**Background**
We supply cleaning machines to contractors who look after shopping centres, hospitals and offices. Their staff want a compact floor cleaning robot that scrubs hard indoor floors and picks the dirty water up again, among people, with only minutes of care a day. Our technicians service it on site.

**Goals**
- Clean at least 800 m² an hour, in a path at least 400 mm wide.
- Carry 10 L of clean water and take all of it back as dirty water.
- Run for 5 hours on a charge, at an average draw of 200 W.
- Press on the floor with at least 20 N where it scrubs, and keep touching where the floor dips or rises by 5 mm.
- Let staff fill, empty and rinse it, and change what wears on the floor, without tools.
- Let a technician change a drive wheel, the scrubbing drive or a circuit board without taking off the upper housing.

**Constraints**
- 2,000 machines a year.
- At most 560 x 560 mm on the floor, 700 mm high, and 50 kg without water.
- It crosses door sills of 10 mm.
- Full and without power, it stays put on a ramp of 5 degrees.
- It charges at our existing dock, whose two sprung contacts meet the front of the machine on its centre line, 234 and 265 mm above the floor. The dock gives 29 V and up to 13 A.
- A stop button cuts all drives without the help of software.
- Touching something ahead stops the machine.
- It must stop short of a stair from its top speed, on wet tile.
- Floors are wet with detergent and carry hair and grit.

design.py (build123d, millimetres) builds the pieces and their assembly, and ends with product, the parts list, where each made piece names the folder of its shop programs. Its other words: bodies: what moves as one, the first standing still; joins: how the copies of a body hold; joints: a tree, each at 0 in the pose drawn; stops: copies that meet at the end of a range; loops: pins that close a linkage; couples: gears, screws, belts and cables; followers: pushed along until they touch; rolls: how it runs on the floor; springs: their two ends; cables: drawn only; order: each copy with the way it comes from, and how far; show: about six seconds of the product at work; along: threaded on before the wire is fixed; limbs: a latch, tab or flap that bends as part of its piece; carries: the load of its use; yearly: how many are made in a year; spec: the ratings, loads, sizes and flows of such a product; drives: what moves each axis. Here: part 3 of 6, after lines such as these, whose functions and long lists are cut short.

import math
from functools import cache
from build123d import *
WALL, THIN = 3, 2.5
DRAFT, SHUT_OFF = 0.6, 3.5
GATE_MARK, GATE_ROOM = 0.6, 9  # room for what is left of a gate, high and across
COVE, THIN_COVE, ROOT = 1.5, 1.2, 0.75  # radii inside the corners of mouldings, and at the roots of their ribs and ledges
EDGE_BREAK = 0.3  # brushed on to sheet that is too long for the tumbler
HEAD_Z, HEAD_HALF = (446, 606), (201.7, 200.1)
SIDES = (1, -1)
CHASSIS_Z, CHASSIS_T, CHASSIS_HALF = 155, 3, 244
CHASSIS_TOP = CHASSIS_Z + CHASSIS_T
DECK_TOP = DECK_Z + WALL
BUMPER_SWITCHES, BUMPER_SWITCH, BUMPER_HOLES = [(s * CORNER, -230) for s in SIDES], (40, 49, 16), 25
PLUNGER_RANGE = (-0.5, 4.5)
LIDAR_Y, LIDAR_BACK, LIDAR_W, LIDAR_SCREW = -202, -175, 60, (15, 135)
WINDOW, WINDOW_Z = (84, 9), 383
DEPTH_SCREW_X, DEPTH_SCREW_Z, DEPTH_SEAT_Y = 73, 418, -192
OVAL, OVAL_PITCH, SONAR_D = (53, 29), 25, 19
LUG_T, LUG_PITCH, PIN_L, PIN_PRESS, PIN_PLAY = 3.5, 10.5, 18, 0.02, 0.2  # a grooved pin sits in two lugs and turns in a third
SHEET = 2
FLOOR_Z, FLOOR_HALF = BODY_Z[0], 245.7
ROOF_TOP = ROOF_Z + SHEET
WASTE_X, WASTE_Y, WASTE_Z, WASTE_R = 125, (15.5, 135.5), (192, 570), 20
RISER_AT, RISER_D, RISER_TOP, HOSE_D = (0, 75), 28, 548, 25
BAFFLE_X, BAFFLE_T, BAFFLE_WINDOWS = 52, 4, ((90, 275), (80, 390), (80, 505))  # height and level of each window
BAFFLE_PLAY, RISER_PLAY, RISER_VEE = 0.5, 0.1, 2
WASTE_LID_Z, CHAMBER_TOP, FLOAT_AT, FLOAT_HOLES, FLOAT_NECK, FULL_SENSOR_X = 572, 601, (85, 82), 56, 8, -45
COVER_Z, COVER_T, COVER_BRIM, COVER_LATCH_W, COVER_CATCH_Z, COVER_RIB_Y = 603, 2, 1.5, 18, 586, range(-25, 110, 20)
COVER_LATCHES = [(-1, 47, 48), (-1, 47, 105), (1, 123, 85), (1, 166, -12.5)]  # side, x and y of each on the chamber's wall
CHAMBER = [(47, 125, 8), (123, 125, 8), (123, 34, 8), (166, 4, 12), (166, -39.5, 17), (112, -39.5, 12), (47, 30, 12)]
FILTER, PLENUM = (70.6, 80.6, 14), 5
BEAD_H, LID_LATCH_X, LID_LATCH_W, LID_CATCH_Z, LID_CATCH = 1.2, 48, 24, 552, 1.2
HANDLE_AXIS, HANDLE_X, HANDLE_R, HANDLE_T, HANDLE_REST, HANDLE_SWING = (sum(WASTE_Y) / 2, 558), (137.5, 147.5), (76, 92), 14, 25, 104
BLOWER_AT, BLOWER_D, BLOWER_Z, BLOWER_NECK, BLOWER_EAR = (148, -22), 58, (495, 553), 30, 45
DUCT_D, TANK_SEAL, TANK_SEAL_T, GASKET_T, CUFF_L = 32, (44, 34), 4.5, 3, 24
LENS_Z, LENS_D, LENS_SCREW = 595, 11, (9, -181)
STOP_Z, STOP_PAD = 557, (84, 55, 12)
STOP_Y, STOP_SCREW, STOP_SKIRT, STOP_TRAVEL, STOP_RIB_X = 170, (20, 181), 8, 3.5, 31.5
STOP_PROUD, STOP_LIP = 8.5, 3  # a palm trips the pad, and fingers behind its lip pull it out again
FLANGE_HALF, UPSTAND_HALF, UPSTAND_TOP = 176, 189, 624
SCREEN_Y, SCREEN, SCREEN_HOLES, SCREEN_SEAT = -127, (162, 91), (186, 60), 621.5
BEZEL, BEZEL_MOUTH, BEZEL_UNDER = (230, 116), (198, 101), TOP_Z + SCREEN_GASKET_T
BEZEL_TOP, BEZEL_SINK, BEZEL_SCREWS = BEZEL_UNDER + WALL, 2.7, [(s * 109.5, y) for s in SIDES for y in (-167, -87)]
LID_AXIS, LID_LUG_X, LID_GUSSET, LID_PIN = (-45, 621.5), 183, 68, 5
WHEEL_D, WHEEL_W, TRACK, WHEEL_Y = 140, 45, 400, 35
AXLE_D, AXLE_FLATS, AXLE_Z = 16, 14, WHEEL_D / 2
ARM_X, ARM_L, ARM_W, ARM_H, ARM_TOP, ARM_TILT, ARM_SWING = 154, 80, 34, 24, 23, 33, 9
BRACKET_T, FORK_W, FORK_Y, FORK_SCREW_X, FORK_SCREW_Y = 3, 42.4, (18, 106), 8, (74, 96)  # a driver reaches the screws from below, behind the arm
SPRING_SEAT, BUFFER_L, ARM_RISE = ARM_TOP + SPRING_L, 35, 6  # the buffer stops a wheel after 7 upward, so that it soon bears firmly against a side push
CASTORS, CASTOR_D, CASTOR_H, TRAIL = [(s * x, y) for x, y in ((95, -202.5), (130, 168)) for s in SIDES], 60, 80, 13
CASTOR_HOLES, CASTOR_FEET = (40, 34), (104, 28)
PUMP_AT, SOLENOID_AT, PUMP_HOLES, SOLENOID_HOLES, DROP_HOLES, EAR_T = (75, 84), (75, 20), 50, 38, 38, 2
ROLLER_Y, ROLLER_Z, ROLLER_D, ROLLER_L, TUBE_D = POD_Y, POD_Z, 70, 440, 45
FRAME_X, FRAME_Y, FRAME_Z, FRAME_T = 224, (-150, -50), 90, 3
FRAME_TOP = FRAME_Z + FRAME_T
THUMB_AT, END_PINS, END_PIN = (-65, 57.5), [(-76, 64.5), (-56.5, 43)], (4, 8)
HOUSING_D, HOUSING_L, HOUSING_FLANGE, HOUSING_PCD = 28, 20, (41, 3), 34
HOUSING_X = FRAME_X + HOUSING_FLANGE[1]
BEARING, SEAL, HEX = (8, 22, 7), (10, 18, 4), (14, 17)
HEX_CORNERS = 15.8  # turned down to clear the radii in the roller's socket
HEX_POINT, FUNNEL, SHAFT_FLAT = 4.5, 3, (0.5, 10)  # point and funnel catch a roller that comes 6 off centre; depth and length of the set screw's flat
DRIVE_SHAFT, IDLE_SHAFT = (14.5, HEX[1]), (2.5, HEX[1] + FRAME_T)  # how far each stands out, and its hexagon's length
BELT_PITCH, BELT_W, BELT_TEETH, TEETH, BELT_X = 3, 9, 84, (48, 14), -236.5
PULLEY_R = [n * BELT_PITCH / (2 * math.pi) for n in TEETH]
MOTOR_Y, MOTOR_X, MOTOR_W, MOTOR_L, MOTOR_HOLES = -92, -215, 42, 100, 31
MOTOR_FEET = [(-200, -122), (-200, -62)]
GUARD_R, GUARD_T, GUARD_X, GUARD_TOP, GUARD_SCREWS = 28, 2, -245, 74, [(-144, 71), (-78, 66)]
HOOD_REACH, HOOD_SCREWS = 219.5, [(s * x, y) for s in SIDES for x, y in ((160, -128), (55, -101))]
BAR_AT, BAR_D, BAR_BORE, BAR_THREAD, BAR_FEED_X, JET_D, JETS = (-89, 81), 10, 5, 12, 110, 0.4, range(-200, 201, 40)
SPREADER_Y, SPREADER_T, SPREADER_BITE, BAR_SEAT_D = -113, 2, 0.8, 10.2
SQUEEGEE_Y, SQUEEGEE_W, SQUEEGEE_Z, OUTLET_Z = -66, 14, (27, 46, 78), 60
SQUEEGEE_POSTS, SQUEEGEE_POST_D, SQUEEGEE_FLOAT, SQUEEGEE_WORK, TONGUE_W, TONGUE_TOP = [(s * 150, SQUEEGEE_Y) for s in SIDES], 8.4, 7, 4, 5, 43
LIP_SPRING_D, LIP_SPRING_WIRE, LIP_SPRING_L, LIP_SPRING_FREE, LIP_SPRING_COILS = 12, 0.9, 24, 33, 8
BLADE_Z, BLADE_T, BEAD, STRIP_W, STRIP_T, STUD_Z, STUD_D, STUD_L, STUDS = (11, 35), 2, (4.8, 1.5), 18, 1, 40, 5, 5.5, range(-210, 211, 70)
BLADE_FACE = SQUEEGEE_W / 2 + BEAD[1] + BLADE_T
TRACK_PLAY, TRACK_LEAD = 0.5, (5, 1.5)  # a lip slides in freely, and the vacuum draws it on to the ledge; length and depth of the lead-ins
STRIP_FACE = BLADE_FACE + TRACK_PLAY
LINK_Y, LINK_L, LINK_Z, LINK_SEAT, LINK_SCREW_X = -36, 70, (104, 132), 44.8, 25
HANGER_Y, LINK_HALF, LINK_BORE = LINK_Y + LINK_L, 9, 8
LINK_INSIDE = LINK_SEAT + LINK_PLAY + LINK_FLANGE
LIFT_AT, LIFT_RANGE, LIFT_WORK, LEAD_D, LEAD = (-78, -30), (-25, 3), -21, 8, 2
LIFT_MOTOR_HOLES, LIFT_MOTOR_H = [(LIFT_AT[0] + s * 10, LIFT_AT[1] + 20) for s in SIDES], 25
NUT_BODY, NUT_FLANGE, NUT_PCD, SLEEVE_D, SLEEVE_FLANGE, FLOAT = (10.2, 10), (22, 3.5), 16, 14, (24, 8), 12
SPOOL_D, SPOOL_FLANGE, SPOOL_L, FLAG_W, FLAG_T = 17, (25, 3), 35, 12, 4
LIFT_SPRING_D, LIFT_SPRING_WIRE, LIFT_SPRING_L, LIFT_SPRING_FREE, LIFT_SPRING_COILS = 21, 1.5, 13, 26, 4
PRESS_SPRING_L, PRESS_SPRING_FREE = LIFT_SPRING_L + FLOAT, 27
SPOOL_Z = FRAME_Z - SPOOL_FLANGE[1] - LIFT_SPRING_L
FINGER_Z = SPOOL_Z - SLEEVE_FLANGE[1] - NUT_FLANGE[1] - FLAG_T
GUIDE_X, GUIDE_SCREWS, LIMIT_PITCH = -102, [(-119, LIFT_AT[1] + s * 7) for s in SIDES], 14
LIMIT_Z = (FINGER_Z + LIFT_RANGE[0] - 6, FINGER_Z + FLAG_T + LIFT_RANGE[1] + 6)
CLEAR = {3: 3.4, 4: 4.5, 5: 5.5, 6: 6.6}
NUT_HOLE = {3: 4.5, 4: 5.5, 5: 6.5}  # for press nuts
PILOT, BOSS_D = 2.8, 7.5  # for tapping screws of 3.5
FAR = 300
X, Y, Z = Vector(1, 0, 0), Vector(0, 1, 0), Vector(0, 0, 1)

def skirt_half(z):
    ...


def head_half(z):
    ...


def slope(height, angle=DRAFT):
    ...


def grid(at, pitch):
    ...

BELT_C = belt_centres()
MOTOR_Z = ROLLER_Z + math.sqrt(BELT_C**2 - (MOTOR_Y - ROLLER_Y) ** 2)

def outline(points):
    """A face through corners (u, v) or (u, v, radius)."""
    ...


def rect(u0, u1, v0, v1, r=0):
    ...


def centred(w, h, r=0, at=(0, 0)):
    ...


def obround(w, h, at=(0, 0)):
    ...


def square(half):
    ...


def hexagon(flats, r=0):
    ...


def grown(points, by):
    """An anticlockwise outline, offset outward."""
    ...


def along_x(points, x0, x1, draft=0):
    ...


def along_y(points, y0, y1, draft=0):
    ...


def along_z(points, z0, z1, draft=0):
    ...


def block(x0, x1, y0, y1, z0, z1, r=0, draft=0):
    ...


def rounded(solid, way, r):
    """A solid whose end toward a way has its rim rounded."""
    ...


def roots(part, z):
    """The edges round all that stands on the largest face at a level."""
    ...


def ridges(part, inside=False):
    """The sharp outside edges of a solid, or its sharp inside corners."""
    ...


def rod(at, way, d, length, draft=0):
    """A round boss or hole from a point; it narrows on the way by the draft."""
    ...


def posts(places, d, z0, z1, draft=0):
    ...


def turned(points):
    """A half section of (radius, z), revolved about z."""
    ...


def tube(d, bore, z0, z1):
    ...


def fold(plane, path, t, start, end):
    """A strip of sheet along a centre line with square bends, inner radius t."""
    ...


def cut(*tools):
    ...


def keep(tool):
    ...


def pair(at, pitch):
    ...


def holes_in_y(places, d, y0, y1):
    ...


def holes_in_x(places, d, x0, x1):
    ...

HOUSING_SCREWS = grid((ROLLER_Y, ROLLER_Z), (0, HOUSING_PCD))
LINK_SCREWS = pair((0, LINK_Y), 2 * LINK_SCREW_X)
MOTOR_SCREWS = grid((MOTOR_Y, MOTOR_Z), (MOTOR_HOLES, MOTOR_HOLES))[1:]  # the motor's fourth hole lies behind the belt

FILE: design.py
def make_head_frame(brushed=True):
    """Its left side is only a leg for the end plate, so that the roller and the squeegee's lips slide out past it."""
    x, z, (y0, y1), bend = FRAME_X - FRAME_T / 2, FRAME_Z + FRAME_T / 2, FRAME_Y, FRAME_X - 2 * FRAME_T - 3
    with BuildPart() as sides:
        add(along_x([(y0, ROLLER_Z - 25, 22), (y1, ROLLER_Z - 25, 4), (y1, 100), (y0, 100)], -FAR, bend))
        add(along_x([(BAR_AT[0] - 8, BLADE_Z[1] + 1), (y1, BLADE_Z[1] + 1, 3), (y1, 100), (BAR_AT[0] - 8, 100)], bend, FAR))
    with BuildPart() as frame:
        add(fold(Plane.XZ, [(-x, 0), (-x, z), (x, z), (x, 0)], FRAME_T, -y1, -y0))
        keep(sides.part)
        cut(holes_in_x([(ROLLER_Y, ROLLER_Z)], ROLLER_D + 0.6, 0, FAR))
        cut(along_x(centred(TONGUE_W + 0.5, 2 * (TONGUE_TOP + SQUEEGEE_FLOAT), 0, (SQUEEGEE_Y, 0)), -FAR, FAR))  # guides of the squeegee's tongues
        add(along_z([(LIFT_AT[0] - 21, y1 - 1), (LINK_SEAT + 8, y1 - 1), (LINK_SEAT - 3, LINK_Y + 13, 6), (-LINK_SEAT - 8, LINK_Y + 13), (LIFT_AT[0] + 18, LIFT_AT[1] + 13, 4), (LIFT_AT[0] - 18, LIFT_AT[1] + 13, 4)], FRAME_Z, FRAME_TOP))
        cut(along_z(obround(SPOOL_D + 0.5, 44, (LIFT_AT[0], LIFT_AT[1] + 8)), FRAME_Z, FRAME_TOP))  # this fork runs in the spool's groove
        if brushed:
            chamfer(ridges(frame.part).filter_by(lambda e: abs(e.length - FRAME_T) > 0.001), EDGE_BREAK)
        cut(holes_in_x(END_PINS, END_PIN[0] - PIN_PRESS, 0, FAR), holes_in_x([THUMB_AT], NUT_HOLE[4], 0, FAR))
        cut(holes_in_x([(ROLLER_Y, ROLLER_Z)], HOUSING_D + 0.2, -FAR, 0), holes_in_x(HOUSING_SCREWS + GUARD_SCREWS, 3, -FAR, 0), holes_in_x([BAR_AT], BAR_SEAT_D, -FAR, 0), holes_in_x([BAR_AT], CLEAR[6], 0, FAR))
        cut(posts(HOOD_SCREWS + MOTOR_FEET + LINK_SCREWS, NUT_HOLE[4], FRAME_Z, FRAME_TOP), posts([(BAR_FEED_X, BAR_AT[0])], 10, FRAME_Z, FRAME_TOP))
        cut([along_z(obround(SQUEEGEE_POST_D + 2, SQUEEGEE_POST_D + 0.2, at), FRAME_Z, FRAME_TOP) for at in SQUEEGEE_POSTS])
    return frame.part


def make_end_plate():
    """It carries the idle bearing and keeps the lips in; one thumb screw frees it, and it comes out through the left pod's opening."""
    x0, x1, rear = FRAME_X, FRAME_X + FRAME_T, FRAME_Y[1]
    nose, top = ROLLER_Y - 33, ROLLER_Z + 33
    with BuildPart() as plate:
        add(along_x([(nose, ROLLER_Z - 25, 22), (rear, ROLLER_Z - 25, 4), (rear, 61, 4), (-80, 73, 10), (BAR_AT[0] - 8, 74, 3), (BAR_AT[0] - 14, top, 3), (nose, top, 33)], x0, x1))
        cut(holes_in_x([(ROLLER_Y, ROLLER_Z)], HOUSING_D + 0.2, x0, x1), holes_in_x(HOUSING_SCREWS, 3, x0, x1))
        cut(holes_in_x(END_PINS, END_PIN[0] + 0.2, x0, x1), holes_in_x([THUMB_AT], CLEAR[4], x0, x1))
    return plate.part


def guard_outline(r):
    return [(ROLLER_Y - r, ROLLER_Z - r, r), (ROLLER_Y + r, ROLLER_Z - r, r - 3), (ROLLER_Y + r + 2.5, GUARD_TOP + 10), (ROLLER_Y - r + 13, GUARD_TOP + 10), (ROLLER_Y - r, ROLLER_Z + 8, r)]


def guard_mouth():
    return along_x(rect(-FAR, 0, GUARD_TOP + 1.3, FAR), -FRAME_X, GUARD_X, -SHUT_OFF)


def make_belt_guard():
    """A cup under the roller's pulley; it drains through the slit that the frame leaves at its foot."""
    with BuildPart() as guard:
        add(rounded(along_x(guard_outline(GUARD_R), -FRAME_X, GUARD_X, DRAFT), -X, THIN_COVE + GUARD_T))
        add([along_x(obround(20, 8, (y + s * 6, z)), -FRAME_X, -FRAME_X - WALL, DRAFT) for s, (y, z) in zip(SIDES, GUARD_SCREWS)])
        cut(rounded(along_x(guard_outline(GUARD_R - GUARD_T), -FRAME_X, GUARD_X + GUARD_T, DRAFT), -X, THIN_COVE))
        cut(guard_mouth(), holes_in_x(GUARD_SCREWS, CLEAR[3], -FRAME_X - WALL, -FRAME_X))
    return guard.part


HOOD_SECTION = [(ROLLER_Y - 41.5, 28), (ROLLER_Y + 37.3, 62), (ROLLER_Y + 37, FRAME_Z, 5), (ROLLER_Y - 40.8, FRAME_Z, 24)]


def hood_section(inset):
    (y0, _), (y1, _), (y2, z, r2), (y3, _, r3) = HOOD_SECTION
    return [(y0 + inset, 28 - inset), (y1 - inset + 0.36, 28 - inset), (y2 - inset, z - inset, r2 - inset), (y3 + inset, z - inset, r3 - inset)]


def within_hood_ends():
    return block(-HOOD_REACH, HOOD_REACH, -FAR, FAR, HOOD_SECTION[0][1], FRAME_Z, draft=SHUT_OFF)


def make_roller_hood():
    reach, roof, edge = HOOD_REACH, FRAME_Z - THIN, ROLLER_Z + ROLLER_D / 2 - SPREADER_BITE
    with BuildPart() as hood:
        add(along_x(hood_section(0), -reach, reach))
        cut(along_x(hood_section(THIN), -reach, reach), block(-FAR, FAR, ROLLER_Y, 0, 0, HOOD_SECTION[1][1]))
        with BuildPart():  # the lip that spreads the water; its ramps let the roller slide in under it
            add(along_y([(4 - reach, roof), (10 - reach, edge), (reach - 10, edge), (reach - 4, roof)], -FAR, 0))
            keep(along_z(centred(2 * FAR, SPREADER_T, 0, (0, SPREADER_Y)), roof, edge, 5))
        keep(within_hood_ends())
        cut(posts(HOOD_SCREWS, CLEAR[4], 80, FRAME_Z), posts([MOTOR_FEET[0]], 10, 80, FRAME_Z), posts([(BAR_FEED_X, BAR_AT[0])], 10, 80, FRAME_Z))
    return hood.part


JET_WAY = Vector(0, ROLLER_Y - BAR_AT[0], ROLLER_Z - BAR_AT[1]).normalized()
BAR_REACH = FRAME_X - FRAME_T


def make_spray_bar():
    """The head of the plug in its right end sits in the frame, so that the left screw alone frees it."""
    with BuildPart() as bar:
        add(rod((-BAR_REACH, 0, 0), X, BAR_D, 2 * BAR_REACH))
        cut(rod((-BAR_REACH, 0, 0), X, BAR_BORE, 2 * BAR_REACH), [rod((s * BAR_REACH, 0, 0), X * -s, 6, BAR_THREAD) for s in SIDES])
        cut([rod((x, 0, 0), JET_WAY, JET_D, BAR_D) for x in JETS], rod((BAR_FEED_X, 0, 0), Z, 4, BAR_D))
    return bar.part


def squeegee_outline(inset):
    (rim, low, high), x, r = SQUEEGEE_Z, ROLLER_L / 2 - inset, max(3 - inset, COVE)
    return [(-x, rim - inset), (x, rim - inset), (x - 0.3, low - inset, r), (25, high - inset), (-25, high - inset), (0.3 - x, low - inset, r)]


def make_squeegee_body():
    """On each face a ledge and a rib form the track of a lip's bead."""
    y0, y1, rim, half = SQUEEGEE_Y - SQUEEGEE_W / 2, SQUEEGEE_Y + SQUEEGEE_W / 2, SQUEEGEE_Z[0], ROLLER_L / 2
    land, ledge, (run, drop) = STRIP_FACE - SQUEEGEE_W / 2, BLADE_Z[1] - BEAD[0], TRACK_LEAD
    with BuildPart() as channel:
        add(along_y(squeegee_outline(THIN), y0, y1))
        keep(block(-FAR, FAR, y0 + 2.2, y1 - 2.2, rim - 3, FRAME_Z, draft=DRAFT))
        fillet(ridges(channel.part).filter_by(lambda e: e.center().Z > rim), THIN_COVE)
    with BuildPart() as body:
        add(along_y(squeegee_outline(0), y0, y1))
        add(along_z(centred(2 * FRAME_X - 1.6, TONGUE_W, 0, (0, SQUEEGEE_Y)), rim, TONGUE_TOP, DRAFT))
        add(posts(SQUEEGEE_POSTS, SQUEEGEE_POST_D + 0.5, SQUEEGEE_Z[1], FRAME_TOP, DRAFT))
        add([along_z(centred(*size, 0, at), SQUEEGEE_Z[1], FRAME_Z - LIP_SPRING_L, DRAFT) for at in SQUEEGEE_POSTS for size in ((LIP_SPRING_D + 1.2, 2.4), (2.4, LIP_SPRING_D + 1.2))])  # the springs' seats
        add(rod((0, y1, OUTLET_Z), Y, HOSE_D + 0.6, 24, 1))
        for s, y in ((-1, y0), (1, y1)):
            add(along_y([(0.5 - half, rim), (half - 0.5, rim), (half - 0.5, ledge - drop), (half - 0.5 - run, ledge), (0.5 - half, ledge)], y, y + s * BEAD[1]))
            add([along_y(rect(2 - half, half - 2, z, z + 1.4), y, y + s * land, 1) for z in (BLADE_Z[1] + TRACK_PLAY, STUD_Z + 3.6)])
            add([rod((x, y, STUD_Z), Y * s, STUD_D + 0.3, land + 3, 1) for x in STUDS])
        cut(channel.part, rod((0, y1 + 24, OUTLET_Z), -Y, HOSE_D - 4.2, 28, 0.7))
        cut(posts(SQUEEGEE_POSTS, PILOT + 0.1, FRAME_TOP, FRAME_TOP - 20, 0.5), posts(SQUEEGEE_POSTS, 5, SQUEEGEE_Z[1], FRAME_TOP - 22, DRAFT))
    return body.part


def blade(notched):
    """z inward from its outer face. It hangs by its bead, and is pulled out to the left by hand."""
    (z0, z1), half, end, tail = BLADE_Z, ROLLER_L / 2, BAR_REACH - 0.2, (FRAME_X - 0.2, BLADE_Z[1] - SQUEEGEE_FLOAT + 0.5)  # the tail passes under the frame's leg to the end plate
    (run, drop), foot = TRACK_LEAD, z1 - BEAD[0]
    corners = [(-end, z0), (tail[0], z0), tail, (end, tail[1]), (end, z1), (run - end, z1), (-end, z1 - drop)]
    nose = [(half - 2 * run, foot), (half - run, foot + drop), (half - run, z1)]
    with BuildPart() as lip:
        with BuildSketch():
            add(outline([(-x, z) for x, z in corners[::-1]] if notched else corners))
            if notched:
                with Locations((0, z0)), GridLocations(40, 0, 10, 1):
                    RectangleRounded(6, 10, 2, mode=Mode.SUBTRACT)
        extrude(amount=BLADE_T)
        add(along_z(nose + [(-x, z) for x, z in nose[::-1]], BLADE_T, BLADE_T + BEAD[1] - 0.1, 2))
        if not notched:  # flaps close the ends of the channel
            add([block(*sorted((s * half, s * (half - BLADE_T - 0.3))), z0, SQUEEGEE_Z[0] - 0.3, BLADE_T, 2 * BLADE_FACE - BLADE_T - 0.3, draft=1) for s in SIDES])
    return lip.part


def make_squeegee_front_lip():
    return blade(True)


def make_squeegee_rear_lip():
    return blade(False)


def make_lip_strip(brushed=True):
    """It closes the track of a lip's bead, and stays on its studs when the lip is changed."""
    with BuildPart() as strip:
        with BuildSketch():
            with Locations((0, SQUEEGEE_Z[0] + STRIP_W / 2 - STUD_Z)):
                RectangleRounded(ROLLER_L - 2, STRIP_W, 2)
            Circle(STUD_D / 2 + 0.2, mode=Mode.SUBTRACT)  # the middle stud locates it
            with Locations(*[(x, 0) for x in STUDS if x]):
                SlotOverall(STUD_D + 2, STUD_D + 0.5, mode=Mode.SUBTRACT)
        extrude(amount=STRIP_T)
        if brushed:
            chamfer([e for face in strip.faces().filter_by(Plane.XY) for e in face.outer_wire().edges()], EDGE_BREAK)
    return strip.part


def make_squeegee_spring():
    return tube(LIP_SPRING_D, LIP_SPRING_D - 2 * LIP_SPRING_WIRE, 0, LIP_SPRING_L)


ROLLER_CORE_TUBE = (TUBE_D, TUBE_D - 4, 2 - ROLLER_L / 2, ROLLER_L / 2 - 2)

def make_roller_core():
    return tube(*ROLLER_CORE_TUBE)


def make_roller_end():
    """A cup that goes over the bearing housing, with a socket for the shaft's hexagon; z outward from the roller's end."""
    r, floor = TUBE_D / 2 - 2, HOUSING_X - ROLLER_L / 2 - HOUSING_L - 2
    tip = floor + 1 - HEX[1] - 0.2
    with BuildPart() as cup:
        add(turned([(0, floor), (r - 2.7, floor, THIN_COVE), (r - 2.4, 0), (TUBE_D / 2 - GATE_MARK, 0), (TUBE_D / 2 - GATE_MARK, -2), (r - 0.02, -2), (r - 0.18, floor - THIN, THIN_COVE + THIN), (0, floor - THIN)]))
        add(rod((0, 0, floor - 1), -Z, HEX[0] + 2 * FUNNEL + 5.5, FUNNEL + 1, 45))
        fillet(roots(cup.part, floor - THIN), THIN_COVE)
        add(rounded(along_z(hexagon(HEX[0] + 5, THIN_COVE + THIN), floor - 1, tip - THIN, DRAFT), -Z, WALL))
        cut(rounded(along_z(hexagon(HEX[0] + 0.45, THIN_COVE), floor, tip, 0.55), -Z, ROOT), rod((0, 0, floor), -Z, HEX[0] + 2 * FUNNEL + 0.4, FUNNEL + 1, 45))
    return cup.part


HOUSING_OUTSIDE = [(HOUSING_FLANGE[0] / 2, 0), (HOUSING_FLANGE[0] / 2, -HOUSING_FLANGE[1]), (HOUSING_D / 2, -HOUSING_FLANGE[1]), (HOUSING_D / 2, 0.8 - HOUSING_L), (HOUSING_D / 2 - 0.8, -HOUSING_L)]
HOUSING_BORE = [(BEARING[1] / 2 + 0.4, 0), (BEARING[1] / 2 - 0.005, -0.4), (BEARING[1] / 2 - 0.005, -2 * BEARING[2]), (SEAL[1] / 2, -2 * BEARING[2]), (SEAL[1] / 2, -HOUSING_L)]  # seats of two 608 bearings and a lip seal


def make_bearing_housing():
    with BuildPart() as housing:
        add(turned(HOUSING_OUTSIDE + HOUSING_BORE[::-1]))
        cut(posts(pair((0, 0), HOUSING_PCD), CLEAR[3], -HOUSING_FLANGE[1], 0))
    return housing.part


def make_bearing_cap():
    """It holds the outer rings in against the roller's thrust."""
    with BuildPart() as cap:
        with BuildSketch():
            Circle(HOUSING_FLANGE[0] / 2 + 1.5)
            Rectangle(FAR, HOUSING_D, mode=Mode.INTERSECT)
            Circle(BEARING[1] / 2 - 1.2, mode=Mode.SUBTRACT)
            with GridLocations(HOUSING_PCD, 0, 2, 1):
                Circle(CLEAR[3] / 2, mode=Mode.SUBTRACT)
        extrude(amount=SHEET)
    return cap.part


SHAFT_GROOVE = (6, 0.02, 0.82)  # for a DIN 6799 clip of 6


def shaft_steps(out):
    seat, lip, shoulder = BEARING[0] / 2, SEAL[0] / 2, -2 * BEARING[2]
    return [(seat - 0.5, out), (seat, out - 0.5), (seat, shoulder), (lip - 0.3, shoulder), (lip, shoulder - 0.8), (lip, -HOUSING_L - 1)]


def stub_shaft(out, hexagon_l):
    tip, corner = -HOUSING_L - 1 - hexagon_l, HEX[0] / math.sqrt(3)
    with BuildPart() as shaft:
        add(turned([(0, out), *shaft_steps(out), (0, -HOUSING_L - 1)]))
        add(along_z(hexagon(HEX[0]), tip, -HOUSING_L - 1))
        keep(rod((0, 0, tip), Z, HEX_CORNERS, out - tip))
        cut(tube(20, *SHAFT_GROOVE), turned([(corner - HEX_POINT, tip), (corner + 1, tip), (corner + 1, tip + HEX_POINT + 1)]))
    return shaft.part


def make_roller_shaft():
    (depth, length), out = SHAFT_FLAT, DRIVE_SHAFT[0]
    with BuildPart() as shaft:
        add(stub_shaft(*DRIVE_SHAFT))
        cut(block(BEARING[0] / 2 - depth, FAR, -FAR, FAR, out - length, out))
    return shaft.part


def make_idle_shaft():
    return stub_shaft(*IDLE_SHAFT)


def make_motor_plate():
    x, z, (y0, y1) = MOTOR_X - SHEET / 2, FRAME_TOP + SHEET / 2, (MOTOR_FEET[0][1] - 7, MOTOR_FEET[1][1] + 7)
    with BuildPart() as plate:
        add(fold(Plane.XZ, [(MOTOR_FEET[0][0] + 9, z), (x, z), (x, MOTOR_Z + 30)], SHEET, -y1, -y0))
        keep(along_x([(y0, 80), (y1, 80), (y1, 104), (MOTOR_Y + 22, MOTOR_Z + 23, 4), (MOTOR_Y - 22, MOTOR_Z + 23, 4), (y0, 104)], -FAR, 0))
        # upright slots set the belt's tension
        cut([along_x(obround(w, w + 3, at), MOTOR_X - SHEET, MOTOR_X) for w, at in [(23, (MOTOR_Y, MOTOR_Z)), *((CLEAR[3], p) for p in MOTOR_SCREWS)]])
        cut(posts(MOTOR_FEET, CLEAR[4], FRAME_TOP, FRAME_TOP + SHEET))
    return plate.part


def link_seat(y, web, reach):
    """A U of plate with both pivots of the links in each leg."""
    x, t = LINK_SEAT - BRACKET_T / 2, BRACKET_T
    with BuildPart() as seat:
        add(fold(Plane.XZ, [(-x, reach), (-x, web), (x, web), (x, reach)], t, -y - 11, -y + 11))
        keep(along_x([(y - 11, reach, 6), (y + 11, reach, 6), (y + 11, 2 * web - reach), (y - 11, 2 * web - reach)], -FAR, FAR))
        cut(holes_in_x([(y, z) for z in LINK_Z], 5, -FAR, FAR), posts(pair((0, y), 2 * LINK_SCREW_X), CLEAR[4], web - t, web + t))
    return seat.part


def make_link_bracket():
    return link_seat(LINK_Y, FRAME_TOP + BRACKET_T / 2, LINK_Z[1] + 9)


def make_link_hanger():
    return link_seat(HANGER_Y, CHASSIS_Z - BRACKET_T / 2, LINK_Z[0] - 9)


def make_lift_link():
    """Two arms and a web; the origin is on the rear pivot."""
    t, h = BRACKET_T, LINK_HALF
    x = LINK_INSIDE + t / 2
    with BuildPart() as link:
        add(fold(Plane.XZ, [(-x, 0), (-x, h + 1.5 * t), (x, h + 1.5 * t), (x, 0)], t, 18, LINK_L - 18))
        add([along_x(obround(LINK_L + 2 * h, 2 * h, (-LINK_L / 2, 0)), s * x - t / 2, s * x + t / 2) for s in SIDES])
        cut(holes_in_x([(0, 0), (-LINK_L, 0)], LINK_BORE, -FAR, FAR))
    return link.part


def make_lift_flag():
    """Screwed under the nut, it runs in the guide's slot and works both limit switches."""
    with BuildPart() as finger:
        with BuildSketch():
            Circle(NUT_FLANGE[0] / 2 + 3)
            add(outline(rect(GUIDE_X - LIFT_AT[0] - 11, 0, -FLAG_W / 2, FLAG_W / 2, 1)))
            Circle(LEAD_D / 2 + 0.3, mode=Mode.SUBTRACT)
            with GridLocations(0, NUT_PCD, 1, 2):
                Circle(CLEAR[3] / 2, mode=Mode.SUBTRACT)
        extrude(amount=FLAG_T)
    return finger.part


def make_lift_spring():
    return tube(LIFT_SPRING_D, LIFT_SPRING_D - 2 * LIFT_SPRING_WIRE, 0, LIFT_SPRING_L)


def make_press_spring():
    return tube(LIFT_SPRING_D, LIFT_SPRING_D - 2 * LIFT_SPRING_WIRE, 0, PRESS_SPRING_L)


SLEEVE_TOP, SLEEVE_BORE = SPOOL_L + FLOAT + 3, 10.3
SLEEVE_OUTSIDE = [(SLEEVE_D / 2 - 0.6, SLEEVE_TOP), (SLEEVE_D / 2 - 0.04, SLEEVE_TOP - 0.56), (SLEEVE_D / 2 - 0.04, 0), (SLEEVE_FLANGE[0] / 2, 0), (SLEEVE_FLANGE[0] / 2, -SLEEVE_FLANGE[1])]
SLEEVE_GROOVE = (12, SPOOL_L + FLOAT, SPOOL_L + FLOAT + 1.35)  # for a DIN 6799 clip of 12


def make_lift_sleeve():
    """It stands on the flange of a Tr8 x 2 nut; z = 0 where the spool and the spring bear."""
    bottom = -SLEEVE_FLANGE[1]
    with BuildPart() as sleeve:
        add(turned(SLEEVE_OUTSIDE + [(SLEEVE_BORE / 2, bottom), (SLEEVE_BORE / 2, SLEEVE_TOP)]))
        cut(tube(20, *SLEEVE_GROOVE), posts(grid((0, 0), (0, NUT_PCD)), 3, bottom, bottom + 5.2), posts(grid((0, 0), (0, NUT_PCD)), 2.5, bottom, bottom + 6.1))
    return sleeve.part


SPOOL_GROOVE = (SPOOL_D, FRAME_Z - SPOOL_Z, FRAME_TOP + 0.2 - SPOOL_Z)
SPOOL_MOUTH = [(SLEEVE_D / 2 + 0.4, 0), (SLEEVE_D / 2, 0.4)]
SPOOL_SHOULDER = SPOOL_L - LIFT_SPRING_L
SPOOL_OUTSIDE = [(SPOOL_D / 2 - 0.3, 0), (SPOOL_D / 2, 0.3), (SPOOL_D / 2, LIFT_SPRING_L), (SPOOL_FLANGE[0] / 2, LIFT_SPRING_L), (SPOOL_FLANGE[0] / 2, SPOOL_L)]


def make_lift_spool():
    """It floats between two springs: the head follows the floor 6 each way, and the nut's last travel sets 20 to 40 N on the roller."""
    with BuildPart() as spool:
        add(turned(SPOOL_OUTSIDE + [(SLEEVE_D / 2, SPOOL_L), *SPOOL_MOUTH[::-1]]))
        cut(tube(FAR, *SPOOL_GROOVE), tube(FAR, SPOOL_D, SPOOL_SHOULDER, SPOOL_L))
    return spool.part


def make_lift_guide():
    t, y, w = BRACKET_T, LIFT_AT[1], FLAG_W / 2 + 0.2
    x, z = GUIDE_X - t / 2, CHASSIS_Z - t / 2
    with BuildPart() as guide:
        add(fold(Plane.XZ, [(GUIDE_SCREWS[0][0] - 7, z), (x, z), (x, LIMIT_Z[0] - 8)], t, -y - 14, -y + 14))
        cut(along_x(rect(y - w, y + w, FINGER_Z + LIFT_RANGE[0], FINGER_Z + FLAG_T + LIFT_RANGE[1]), GUIDE_X - t, GUIDE_X))
        cut(holes_in_x([p for at in LIMIT_Z for p in pair((y, at), LIMIT_PITCH)], 3, GUIDE_X - t, GUIDE_X))
        cut(posts(GUIDE_SCREWS, CLEAR[4], CHASSIS_Z - t, CHASSIS_Z))
    return guide.part


# ---- Waste tank and blower


def waste_outline(z, by=0):
    return grown(rect(-WASTE_X, WASTE_X, *WASTE_Y, WASTE_R), by + slope(z - WASTE_Z[0], 0.55))


def lid_latches():
    """A place on the flange's edge for each of the lid's latches, y outward."""
    half = waste_outline(WASTE_Z[1], 4)[2][1] - HANDLE_AXIS[0]
    return [Pos(0, HANDLE_AXIS[0]) * Rot(0, 0, turn) * Pos(s * LID_LATCH_X, half) for turn in (0, 180) for s in SIDES]


def cover_latches():
    """The same on the edge of the filter's cover."""
    return [Pos(x + s * COVER_BRIM, y) * Rot(0, 0, -90 * s) for s, x, y in COVER_LATCHES]


def catch(w, z, root):
    """The ramp and step for a latch of this width, on a wall that lies behind the latch."""
    side = [(-root, z - 0.1), (LID_CATCH + 0.3, z), (LID_CATCH + 0.3, z + 0.6), (0, z + 3.2), (-root, z + 3.3)]
    return along_x(side, -w, w) & along_y(rect(-w / 4, w / 4, z - 5, z + 5), -root, 2, 1)


def latch_arm(w, z0, z1, z):
    """It hangs from a plate's edge, and its window takes a catch at z."""
    with BuildPart() as arm:
        add([block(-w / 2, w / 2, -1, 2.3, z0, z1), along_x([(0.2, z0), (2.3, z0), (2.3, z - 7), (0.5, z - 7)], -w / 2, w / 2)])
        cut(along_y(rect(-w / 4 - 1, w / 4 + 1, z, z + 5), 0, 3))
    return arm.part


def make_waste_tank(drilled=True):
    """Its wall ends as a narrow bead in the lid's gasket. The riser passes through its floor, and is welded by hot gas from outside, in a vee that is dressed flush."""
    (z0, z1), (ay, az), rest = WASTE_Z, HANDLE_AXIS, math.radians(HANDLE_REST)
    flange, ear = z1 - BEAD_H, HANDLE_X[0] - 0.5
    stop = ay + (flange - az + HANDLE_T / 2 / math.cos(rest)) / math.tan(rest)
    gap, bore = BAFFLE_T / 2 + BAFFLE_PLAY, RISER_D + RISER_PLAY
    with BuildPart() as fork:  # it leads a baffle's foot home
        add([along_y([(s * gap, z0 + 1), (s * (gap + 0.2), z0 + 8), (s * (gap + 7), z0 + 18), (s * (gap + 9), z0 + 18), (s * (gap + 10), z0 + 1)], -2, 2) for s in SIDES])
        keep(block(-FAR, FAR, -1, 1, z0, z0 + 18, draft=1))
    with BuildPart() as tank:
        add(block(-ear, ear, ay - 10, ay + 10, flange, az - 8, draft=DRAFT))  # the handle's ears
        cut(block(LUG_T - ear, ear - LUG_T, ay - 7.5, ay + 7.5, flange - THIN, az - 8, draft=-DRAFT))
        add(along_z(waste_outline(z0), z0, z1, -0.55))
        add([along_z(waste_outline(z1, 4), flange - THIN, flange), block(-HANDLE_X[1], HANDLE_X[1], stop, stop + 8, flange - THIN, flange)])
        add([at * catch(LID_LATCH_W, LID_CATCH_Z, 5) for at in lid_latches()])
        cut(along_z(waste_outline(z0 + THIN, -THIN), z0 + THIN, z1 + 1, -0.55))
        add(rod((*RISER_AT, z0 + 1), Z, RISER_D + 4.6, 16, 1))
        add([Pos(x, y) * fork.part for x, y in grid((0, ay), (2 * BAFFLE_X, 50))])
        cut(rod((*RISER_AT, z0 + RISER_VEE), Z, bore, 16, -DRAFT), rod((*RISER_AT, z0), Z, bore + 2 * RISER_VEE, RISER_VEE, 45))
        if drilled:
            cut([rod((s * ear, ay, az), X * -s, LID_PIN + PIN_PLAY, LUG_T + 1) for s in SIDES])
    return tank.part


def make_tank_handle(drilled=True):
    """A bail of channel section; the origin is on its pins and the grip lies toward +y."""
    (x0, x1), (r0, r1), h = HANDLE_X, HANDLE_R, HANDLE_T / 2
    side = [(x0, r0, 12), (x0, -8, 4.6), (x1, -8, 4.6), (x1, r1, 24)]
    bail = side + [(-x, *rest) for x, *rest in side[::-1]]
    with BuildPart() as handle:
        add(along_z(bail, -h, h, DRAFT))
        fillet(handle.faces().sort_by(Axis.Z)[-1].edges(), THIN_COVE + WALL)
        cut(rounded(along_z(grown(bail, -WALL), -h, h - WALL, 1), Z, THIN_COVE))
        if drilled:
            cut(holes_in_x([(0, 0)], LID_PIN - PIN_PRESS, -x1, x1))
    return handle.part


BAFFLE_FOOT = WASTE_Z[0] + THIN + 2 * BAFFLE_PLAY


def make_tank_baffle():
    """It props the tank's long walls and its lid against the blower's vacuum. Its head is welded in a slot under the lid, and it lifts out with the lid, so that a hand can wash the whole tank; z across the plate."""
    floor, rim, lid = BAFFLE_FOOT, WASTE_LID_Z - 12, WASTE_LID_Z
    half = lambda z: (WASTE_Y[1] - WASTE_Y[0]) / 2 - THIN - BAFFLE_PLAY + slope(z - floor, 0.55)
    side = [(half(floor) - 15, floor), (half(floor + 15), floor + 15), (half(rim), rim), (45, rim, 2), (45, lid, 2)]
    with BuildPart() as baffle:
        add(along_z(side + [(-u, *rest) for u, *rest in side[::-1]], 0, BAFFLE_T, DRAFT))
        cut([along_z(obround(60, h, (0, z)), 0, BAFFLE_T, -DRAFT) for h, z in BAFFLE_WINDOWS])
    return baffle.part


RISER_TUBE = (RISER_D, RISER_D - 3, WASTE_Z[0], RISER_TOP)


def make_riser():
    return tube(*RISER_TUBE)


def make_tank_seal():
    """It bears on the tank's floor outside the riser's weld."""
    return tube(*TANK_SEAL, 0, TANK_SEAL_T)


def make_lid_gasket():
    with BuildPart() as gasket:
        add(along_z(waste_outline(WASTE_Z[1], 4), WASTE_LID_Z - GASKET_T, WASTE_LID_Z))
        cut(along_z(waste_outline(WASTE_Z[1], -THIN - 0.5), WASTE_LID_Z - GASKET_T, WASTE_LID_Z))
    return gasket.part


CHAMBER_OUTLINE = CHAMBER[::-1]
FLOAT_PORT, FILTER_Z, FILTER_OUTLINE = 30, WASTE_LID_Z + THIN + PLENUM, centred(*FILTER[:2], 5.5, FLOAT_AT)
FLOAT_SCREWS = grid(FLOAT_AT, (0, FLOAT_HOLES))


def make_waste_lid():
    """Its chamber leads the air from the float valve through the filter to the blower."""
    z0, z1, spigot = WASTE_LID_Z, WASTE_LID_Z + THIN, BLOWER_NECK / 2 + 0.3
    with BuildPart() as lid:
        add(along_z(waste_outline(WASTE_Z[1], 4), z0, z1))
        add(along_z(CHAMBER_OUTLINE, z0, z1))
        add(along_z(CHAMBER_OUTLINE, z1, CHAMBER_TOP, DRAFT))
        cut(along_z(grown(CHAMBER_OUTLINE, -THIN), z1, CHAMBER_TOP, -DRAFT))
        with BuildPart() as rim:
            add(along_z(waste_outline(WASTE_Z[1], -THIN - 0.4), z0, z0 - 10, 1.5))
            cut(along_z(waste_outline(WASTE_Z[1], -THIN - 2.5), z0, z0 - 10, -DRAFT))
        with BuildPart():  # the filter lies on this ledge, so that the air reaches its whole face
            add(along_z(grown(FILTER_OUTLINE, 1.2), z1, FILTER_Z, DRAFT))
            cut(along_z(grown(FILTER_OUTLINE, -1.8), z1, FILTER_Z, -DRAFT))
        add(along_z(centred(FILTER[0] + 2.4, 2, 0, (FLOAT_AT[0], FILTER_OUTLINE[0][1] - 1.1)), z1, FILTER_Z + 8, DRAFT))
        add(Pos(*BLOWER_AT) * turned([(0, z0), (spigot + 0.1, z0), (spigot, z0 - 8), (spigot - 0.9, z0 - 10), (0, z0 - 10)]))  # it plugs into the blower's rubber neck
        add([at * latch_arm(LID_LATCH_W, z0, z1, LID_CATCH_Z) for at in lid_latches()])
        add([at * catch(COVER_LATCH_W, COVER_CATCH_Z, COVER_BRIM + 1) for at in cover_latches()])
        add([along_z(centred(2, 70, 0, (s * BAFFLE_X + k * (BAFFLE_T / 2 + 1.1), HANDLE_AXIS[0])), z0, z0 - 8, 1) for s in SIDES for k in SIDES])  # slots for the baffles' heads
        add(posts([FLOAT_AT], FLOAT_PORT + 4, z0, z0 - FLOAT_NECK + 0.5, DRAFT) + posts(FLOAT_SCREWS, BOSS_D, z0, z0 - FLOAT_NECK, DRAFT))
        cut(posts(FLOAT_SCREWS, PILOT, z0 - FLOAT_NECK, z0, 0.5))
        add(along_z(obround(90, 2.4, (-30, RISER_AT[1])), z1, z1 + 18, DRAFT))  # grip
        cut(rod((*FLOAT_AT, z1), -Z, FLOAT_PORT, 12, -DRAFT), posts([BLOWER_AT], BLOWER_NECK - 4, z1, z0 - 10, -DRAFT))
    return lid.part


def make_filter_cover():
    """Four latches hold its gasket on the chamber's rim; the plug only guides it, with play."""
    z0, z1 = COVER_Z, COVER_Z + COVER_T
    with BuildPart() as cover:
        add(along_z(grown(CHAMBER_OUTLINE, COVER_BRIM), z0, z1))
        with BuildPart():
            add(along_z(grown(CHAMBER_OUTLINE, -WALL), z0, z0 - 5, 2))
            cut(along_z(grown(CHAMBER_OUTLINE, -WALL - 1.6), z0, z0 - 5, -DRAFT))
        with BuildPart():  # ribs carry the vacuum
            add([along_z(centred(2 * FAR, 1.6, 0, (0, y)), z1, z1 + 4.5, 1) for y in COVER_RIB_Y])
            keep(along_z(grown(CHAMBER_OUTLINE, -1), z1, z1 + 4.5, 10))
        add([at * latch_arm(COVER_LATCH_W, z0, z1, COVER_CATCH_Z) for at in cover_latches()])
        add([along_z(centred(1.8, FILTER[1] - 12, 0, at), z0, FILTER_Z + FILTER[2] - 1, 1) for at in pair(FLOAT_AT, FILTER[0] - 11)])  # they hold the filter on its ledge
    return cover.part


def make_cover_gasket():
    """It is stretched over the cover's plug, and squeezed from 3 to 2."""
    with BuildPart() as gasket:
        add(along_z(grown(CHAMBER_OUTLINE, COVER_BRIM), COVER_Z - GASKET_T, COVER_Z))
        cut(along_z(grown(CHAMBER_OUTLINE, -WALL - 0.1), COVER_Z - GASKET_T, COVER_Z))
    return gasket.part


MOUNT_T = 3.5
HOOD_TOP = BLOWER_Z[1] + MOUNT_T


def make_blower_housing():
    inside = BLOWER_D + 2 * MOUNT_T + 2 * slope(HOOD_TOP - ROOF_TOP)
    with BuildPart() as housing:
        add(rounded(rod((0, 0, ROOF_TOP), Z, inside + 2 * THIN, HOOD_TOP + THIN - ROOF_TOP, DRAFT), Z, THIN_COVE + THIN))
        add(along_z(centred(16, 2 * BLOWER_EAR + 14, 5.5), ROOF_TOP, ROOF_TOP + WALL))
        cut(rounded(rod((0, 0, ROOF_TOP), Z, inside, HOOD_TOP - ROOF_TOP, DRAFT), Z, THIN_COVE), posts([(0, 0)], BLOWER_NECK + 2 * MOUNT_T + 0.6, HOOD_TOP, HOOD_TOP + THIN))
        cut(posts(grid((0, 0), (0, 2 * BLOWER_EAR)), CLEAR[4], ROOF_TOP, ROOF_TOP + WALL))
        cut(along_z(rect(-FAR, -20, -4, 4), ROOF_TOP - 1, ROOF_TOP + 12, 3))  # the blower's lead leaves here
    return housing.part


MOUNT_SECTION = [(BLOWER_D / 2, BLOWER_Z[1] - 12), (BLOWER_D / 2 + MOUNT_T + 0.2, BLOWER_Z[1] - 12), (BLOWER_D / 2 + MOUNT_T + 0.1, HOOD_TOP, 1.5), (BLOWER_NECK / 2 + MOUNT_T, HOOD_TOP),
                 (BLOWER_NECK / 2 + MOUNT_T - 0.3, WASTE_LID_Z - 1.5), (BLOWER_NECK / 2 + 1.8, WASTE_LID_Z - 1.5), (BLOWER_NECK / 2 - 0.2, WASTE_LID_Z - 4),
                 (BLOWER_NECK / 2, BLOWER_Z[1]), (BLOWER_D / 2 - 0.15, BLOWER_Z[1])]


def make_blower_mount():
    with BuildPart() as mount:
        add(turned(MOUNT_SECTION))
    return mount.part


LINER_TUBE, LINER_HOLE = (65, DUCT_D - 3, ROOF_TOP, BLOWER_Z[0]), (ROOF_TOP + 7, 7)
EXHAUST_DUCT_TUBE = (DUCT_D, DUCT_D - 4, CHASSIS_TOP, ROOF_TOP)


def make_exhaust_liner():
    with BuildPart() as liner:
        add(tube(*LINER_TUBE))
        cut(rod((0, 0, LINER_HOLE[0]), -X, LINER_HOLE[1], LINER_TUBE[0]))
    return liner.part


def make_exhaust_duct():
    return tube(*EXHAUST_DUCT_TUBE)


# ---- Bought units, to their outside sizes


def make_hub_motor_stator():
    """z outward along the axle, from the wheel's middle."""
    arm_face = ARM_X + ARM_W / 2 - TRACK / 2
    with BuildPart() as stator:
        add(turned([(0, 19), (8, 19), (8, 12), (52, 12), (52, -12), (8, -12), (8, -23), (11, -23), (11, arm_face), (AXLE_D / 2, arm_face), (AXLE_D / 2, arm_face - ARM_W - 3), (0, arm_face - ARM_W - 3)]))
        cut([block(*sorted((s * AXLE_FLATS / 2, s * 20)), -20, 20, -FAR, arm_face) for s in SIDES])
    return stator.part


def make_hub_motor_rotor():
    w = WHEEL_W / 2
    return turned([(0, w), (40, w, 2), (44, w - 2), (59, w - 2), (59, 2 - w), (44, 2 - w), (40, -w, 2), (8.04, -w), (8.04, -12.5), (52.5, -12.5), (52.5, 12.5), (8.04, 12.5), (8.04, 19.2), (0, 19.2)])


def make_hub_motor_tyre():
    w, r = WHEEL_W / 2, WHEEL_D / 2
    return turned([(59, -w), (r, -w, 6), (r, w, 6), (59, w)])


def make_castor_plate():
    with BuildPart() as plate:
        add(along_z(centred(52, 46, 4), CASTOR_H - 5, CASTOR_H))
        add(turned([(0, CASTOR_H - 5), (16, CASTOR_H - 5), (16, CASTOR_H - 9), (5, CASTOR_H - 9), (5, CASTOR_H - 13.1), (8, CASTOR_H - 13.1), (8, CASTOR_H - 15), (0, CASTOR_H - 15)]))
        cut(posts(grid((0, 0), CASTOR_HOLES), 5, CASTOR_H - 5, CASTOR_H))
    return plate.part


def make_castor_fork():
    top, r = CASTOR_H - 9, CASTOR_D / 2
    with BuildPart() as fork:
        add(tube(34, 10.08, top - 4, top))
        add([along_x([(-10, top - 1), (TRAIL - 7, r - 7, 5), (TRAIL + 7, r - 7, 6), (10, top - 1)], s * 11, s * 13) for s in SIDES])
        add(rod((-15, TRAIL, r), X, 6, 30))
    return fork.part


def make_castor_wheel():
    r = CASTOR_D / 2
    return turned([(3.04, -10.9), (7, -10.9), (7, -7), (r - 6, -7), (r - 6, -10), (r, -10, 4), (r, 10, 4), (r - 6, 10), (r - 6, 7), (7, 7), (7, 10.9), (3.04, 10.9)])


def make_buffer():
    return turned([(0, 10), (2, 10), (2, 0), (7.5, 0), (7.5, -BUFFER_L, 2), (0, -BUFFER_L)])


def bush(bore, outside, length, flange):
    return turned([(bore / 2 + 0.02, 1), (flange / 2, 1), (flange / 2, 0), (outside / 2, 0), (outside / 2, 1.4 - length), (outside / 2 - 0.3, 1 - length), (bore / 2 + 0.02, 1 - length)])


def make_roller_motor_case():
    """z along the shaft, from the face."""
    with BuildPart() as case:
        add(along_z(centred(MOTOR_W, MOTOR_W, 5), -MOTOR_L, 0))
        add(rod((0, 0, 0), Z, 22, 1.8))
        cut(rod((0, 0, -88), Z, 5.06, 100), rod((0, 0, -80), Z, 25, 70), posts(grid((0, 0), (MOTOR_HOLES, MOTOR_HOLES)), 3, -6, 0))
    return case.part


def make_roller_motor_rotor():
    with BuildPart() as rotor:
        add(turned([(0, 25), (2.5, 25), (2.5, -10.1), (12, -10.1), (12, -79.9), (2.5, -79.9), (2.5, -87), (0, -87)]))
        cut(block(2.5 - SHAFT_FLAT[0], 5, -5, 5, 7, 25))
    return rotor.part


def pulley(teeth, r, bore, hub, screw):
    """HTD 3M; z outward from the belt's middle."""
    tip, face = r - 0.38, 5
    with BuildPart() as wheel:
        with BuildSketch(Plane.XY.offset(-face)):
            Circle(tip)
            with PolarLocations(tip - 0.35, teeth):
                Circle(0.92, mode=Mode.SUBTRACT)
        extrude(amount=2 * face)
        if hub:  # the small pulley's flanges guide the belt
            add([rod((0, 0, s * face), Z * s, 2 * tip + 4, 1) for s in SIDES])
            add(rod((0, 0, -face - 1), -Z, 14, hub))
        cut(rod((0, 0, -20), Z, bore, 40), rod((0, 0, -face - 1 - hub / 2 if hub else 0), X, screw, 40))
    return wheel.part


def make_belt():
    """In the plane of the roller's pulley, with the motor's along x; its teeth are left off"""
    a = math.asin((PULLEY_R[0] - PULLEY_R[1]) / BELT_C)

    def loop(by):
        (r1, r2), s, c = [r + by for r in PULLEY_R], math.sin(a), math.cos(a)
        p, q, p2, q2 = (r1 * s, r1 * c), (BELT_C + r2 * s, r2 * c), (r1 * s, -r1 * c), (BELT_C + r2 * s, -r2 * c)
        return Wire([Edge.make_line(p, q), Edge.make_three_point_arc(q, (BELT_C + r2, 0), q2), Edge.make_line(q2, p2), Edge.make_three_point_arc(p2, (-r1, 0), p)])

    with BuildPart() as belt:
        extrude(Face(loop(0.8), [loop(-0.38)]), amount=BELT_W / 2, both=True)
    return belt.part


def make_lift_motor_case():
    (x, y), z = LIFT_AT, CHASSIS_Z
    with BuildPart() as case:
        add(block(x - 16, x + 16, y - 14, y + 32, z - LIFT_MOTOR_H, z, 3))
        add(rod((x + 3, y + 32, z - 12.6), Y, 24.4, 42))
        cut(rod((x, y, z - LIFT_MOTOR_H), Z, 8.06, 5), rod((x, y, z - 20), Z, 20, 6.2), posts(LIFT_MOTOR_HOLES, CLEAR[4], z - LIFT_MOTOR_H, z))
    return case.part


def make_lift_motor_screw():
    """The thread is drawn plain"""
    top, end = CHASSIS_Z - 19.9, FINGER_Z + LIFT_RANGE[0]
    return turned([(0, top + 6), (9.5, top + 6), (9.5, top), (4, top), (4, end + 1), (3, end), (0, end)])


def make_lift_nut():
    with BuildPart() as lift_nut:
        add(tube(NUT_FLANGE[0], LEAD_D, 0, NUT_FLANGE[1]))
        add(tube(NUT_BODY[0], LEAD_D, 0, NUT_FLANGE[1] + NUT_BODY[1]))
        with PolarLocations(NUT_PCD / 2, 4):
            Hole(1.75)
    return lift_nut.part


def make_limit_switch():
    with BuildPart() as switch:
        add(along_z(centred(LIMIT_PITCH + 8, 10, 1), 0, 6))
        cut(posts(pair((0, 0), LIMIT_PITCH), 3.2, 0, 6))
    return switch.part


def make_bumper_switch():
    """It hangs from z = 0, with the origin between its screws; the plunger points to -y."""
    (w, length, h), (out, back) = BUMPER_SWITCH, PLUNGER_RANGE
    with BuildPart() as switch:
        add(block(-w / 2, w / 2, -7, length - 7, -h, 0, 2))
        cut(rod((0, -7, -h / 2), Y, 8.06, 26), rod((0, out, -h / 2), Y, 11, back - out + 2), posts(pair((0, 0), BUMPER_HOLES), CLEAR[4], -h, 0))
    return switch.part


def make_bumper_plunger():
    """z forward from its collar."""
    tip = skirt_half(CHASSIS_Z - BUMPER_SWITCH[2] / 2 + 0.5) - WALL + BUMPER_SWITCHES[0][1]
    return turned([(0, tip), (4, tip, 3.5), (4, 0), (5, 0), (5, -2), (4, -2), (4, -14), (0, -14)])


def make_blower_case():
    z0, z1 = BLOWER_Z
    with BuildPart() as case:
        add(turned([(0, z0), (BLOWER_D / 2, z0), (BLOWER_D / 2, z1), (BLOWER_NECK / 2, z1), (BLOWER_NECK / 2, z1 + 7), (13, z1 + 7), (13, z1 - 2), (26, z1 - 2), (26, z1 - 18), (2.53, z1 - 18),
                    (2.53, z0 + 32.1), (8, z0 + 32.1), (8, z0 + 7.9), (2.53, z0 + 7.9), (2.53, z0 + 3), (0, z0 + 3)]))
        cut([along_z(centred(5, 5, 2, (12 * math.cos(k * math.pi / 3), 12 * math.sin(k * math.pi / 3))), z0, z1 - 17) for k in range(6)])
    return case.part


def make_blower_impeller():
    z0, z1 = BLOWER_Z
    with BuildPart() as impeller:
        add(turned([(0, z0 + 4), (2.5, z0 + 4), (2.5, z0 + 8), (7.5, z0 + 8), (7.5, z0 + 32), (2.5, z0 + 32), (2.5, z1 - 17), (24, z1 - 17), (24, z1 - 15), (4, z1 - 15), (3, z1 - 6), (0, z1 - 6)]))
        add([Rot(0, 0, 40 * k) * block(7, 23, 3, 4, z1 - 16, z1 - 5) for k in range(9)])
    return impeller.part


def ears(pitch):
    """A unit that hangs under the chassis is screwed on from below."""
    with BuildPart() as flange:
        add(along_z(obround(pitch + 10, 10), -EAR_T, 0))
        cut(posts(pair((0, 0), pitch), CLEAR[3], -EAR_T, 0))
    return flange.part


def make_pump():
    """Hangs from z = 0; the head and its two barbs point to -y."""
    with BuildPart() as pump:
        add(block(-20, 20, -18, 14, -40, 0, 4))
        add(rod((0, 14, -20), Y, 32, 44))
        add([rod((s * 9, -18, -28), -Y, 4.6, 9) for s in SIDES])
        add(ears(PUMP_HOLES))
    return pump.part


def make_water_valve():
    with BuildPart() as valve:
        add(block(-15, 15, -11, 11, -20, 0, 2))
        add(rod((-9, 0, -19), -Z, 14, 16))
        add(rod((-9, -19, -28), Y, 4.6, 38))
        add(ears(SOLENOID_HOLES))
    return valve.part


def make_drop_sensor():
    with BuildPart() as sensor:
        add(block(-14, 14, -7, 7, -16, 0, 2))
        add(posts(pair((0, 0), 12), 8, -16, -18))
        add(ears(DROP_HOLES))
    return sensor.part


def make_lidar_base():
    with BuildPart() as base:
        add(block(-LIDAR_W / 2, LIDAR_W / 2, LIDAR_Y - 26.5, LIDAR_BACK, LIDAR_SCREW[1] - 17, DECK_TOP - 1, 6))
        add(rod((0, LIDAR_Y, DECK_TOP - 1), Z, 52, 3))
        add(rod((0, LIDAR_Y, DECK_TOP), Z, 30, 6))
        add([Pos(0, LIDAR_Y) * Rot(0, 0, a) * block(18, 19.5, -0.8, 0.8, DECK_TOP, DECK_TOP + 5) for a in range(0, 360, 10)])  # its encoder's comb
        cut([rod((x, LIDAR_BACK, z), -Y, 4, 8) for x, z in pair((0, LIDAR_SCREW[1]), 2 * LIDAR_SCREW[0])])
    return base.part


def make_lidar_mirror():
    with BuildPart() as mirror_drum:
        add(rod((0, LIDAR_Y, DECK_TOP + 6), Z, 22, 15))
    return mirror_drum.part


def make_lidar_window():
    z0, z1 = DECK_TOP + 2, FLOOR_Z - 2
    return turned([(0, z1), (24, z1, 2), (26, z0), (24.5, z0), (22.6, z1 - 1.5), (0, z1 - 1.5)])


def make_depth_camera():
    """Its glass looks down through the window under the brow."""
    y, z = DEPTH_SEAT_Y, WINDOW_Z
    with BuildPart() as camera:
        add(along_y(rect(-DEPTH_SCREW_X - 6, DEPTH_SCREW_X + 6, z - 5, DEPTH_SCREW_Z + 6, 5), y, y + 2))
        add(along_x([(y, z - 5), (y, z + 26), (y - 13, z + 26), (y - 17, z + 8), (y - 17, z - 5)], -46, 46))
        add(along_y(obround(WINDOW[0] - 3, WINDOW[1] - 0.6, (0, z)), y - 16, y - 40) & along_x([(y, z - 6), (y - 23, z - 6), (y - 34, z + 6), (y, z + 6)], -FAR, FAR))
        cut(holes_in_y(pair((0, DEPTH_SCREW_Z), 2 * DEPTH_SCREW_X), 3.9, y, y + 2))
    return camera.part


def make_colour_camera():
    under = HEAD_Z[1] - WALL
    with BuildPart() as camera:
        add(block(-14, 14, -193, -176, LENS_Z - 9, under, 2))
        add(rod((0, -192, LENS_Z), -Y, LENS_D - 0.6, 8))
        cut(posts(pair((0, LENS_SCREW[1]), 2 * LENS_SCREW[0]), 3, under - 6, under))
    return camera.part


def make_sonar():
    with BuildPart() as sonar:
        add(along_z(obround(OVAL[0] - 6, OVAL[1] - 6), -15, -THIN))
        add(posts(pair((0, 0), OVAL_PITCH), SONAR_D - 0.1, -THIN, -0.5))
    return sonar.part


def make_screen():
    under = BEZEL_UNDER
    with BuildPart() as screen:
        add(along_z(centred(SCREEN[0] - 0.6, SCREEN[1] - 0.6, 2, (0, SCREEN_Y)), under - 1, BEZEL_TOP - 1))
        add(along_z(centred(SCREEN[0] + 8, SCREEN[1] + 8, 2, (0, SCREEN_Y)), SCREEN_SEAT, under - 1))
        add(along_z(centred(SCREEN_HOLES[0] + 10, SCREEN_HOLES[1] + 12, 4, (0, SCREEN_Y)), SCREEN_SEAT - 1.5, SCREEN_SEAT))
        add(along_z(centred(110, 60, 2, (0, SCREEN_Y)), SCREEN_SEAT - 12, SCREEN_SEAT - 1))  # its own board
        cut(posts(grid((0, SCREEN_Y), SCREEN_HOLES), 3.9, SCREEN_SEAT - 2, SCREEN_SEAT))
    return screen.part

def make_led_strip():
    z0, z1 = HEAD_Z[1] + 2, HEAD_Z[1] + 12
    with BuildPart() as strip:
        add(along_z(square(UPSTAND_HALF + 1.5), z0, z1))
        cut(along_z(square(UPSTAND_HALF - 0.02), z0, z1))
    return strip.part


def make_speaker():
    """It sounds toward +z from its rim."""
    return turned([(0, -3), (5, -3), (17, -0.5), (17, 0), (20, 0), (20, -3), (11, -7), (11, -13), (0, -13)])


def make_stop_switch():
    """z outward from the bracket's rear face, to a mounting hole of 16."""
    return turned([(0, -19), (3.05, -19), (3.05, 0), (6.2, 0), (6.2, 6), (5.05, 6), (5.05, 8), (10, 8), (10, 0), (8, 0), (8, -10), (7, -10), (7, -23), (0, -23)])


def make_stop_plunger():
    tip = head_half(STOP_Z) + STOP_PROUD - THIN - STOP_Y - SHEET
    return turned([(0, tip), (5, tip), (5, 6), (6, 6), (6, 4), (3, 4), (3, -15), (0, -15)])


def make_main_switch():
    with BuildPart() as switch:
        add(along_z(centred(25.9, 17.9, 1), -22, 0))
        add(along_z(centred(30, 22, 1.5), 0, 2))
        add(along_y([(-11, 2), (11, 2), (11, 7), (0, 4.5), (-11, 3.5)], -7, 7))
        add([along_y([(s * 12, -SHEET), (s * 13.5, -SHEET), (s * 12.9, -9), (s * 12, -9)], -4, 4) for s in SIDES])  # sprung barbs
    return switch.part
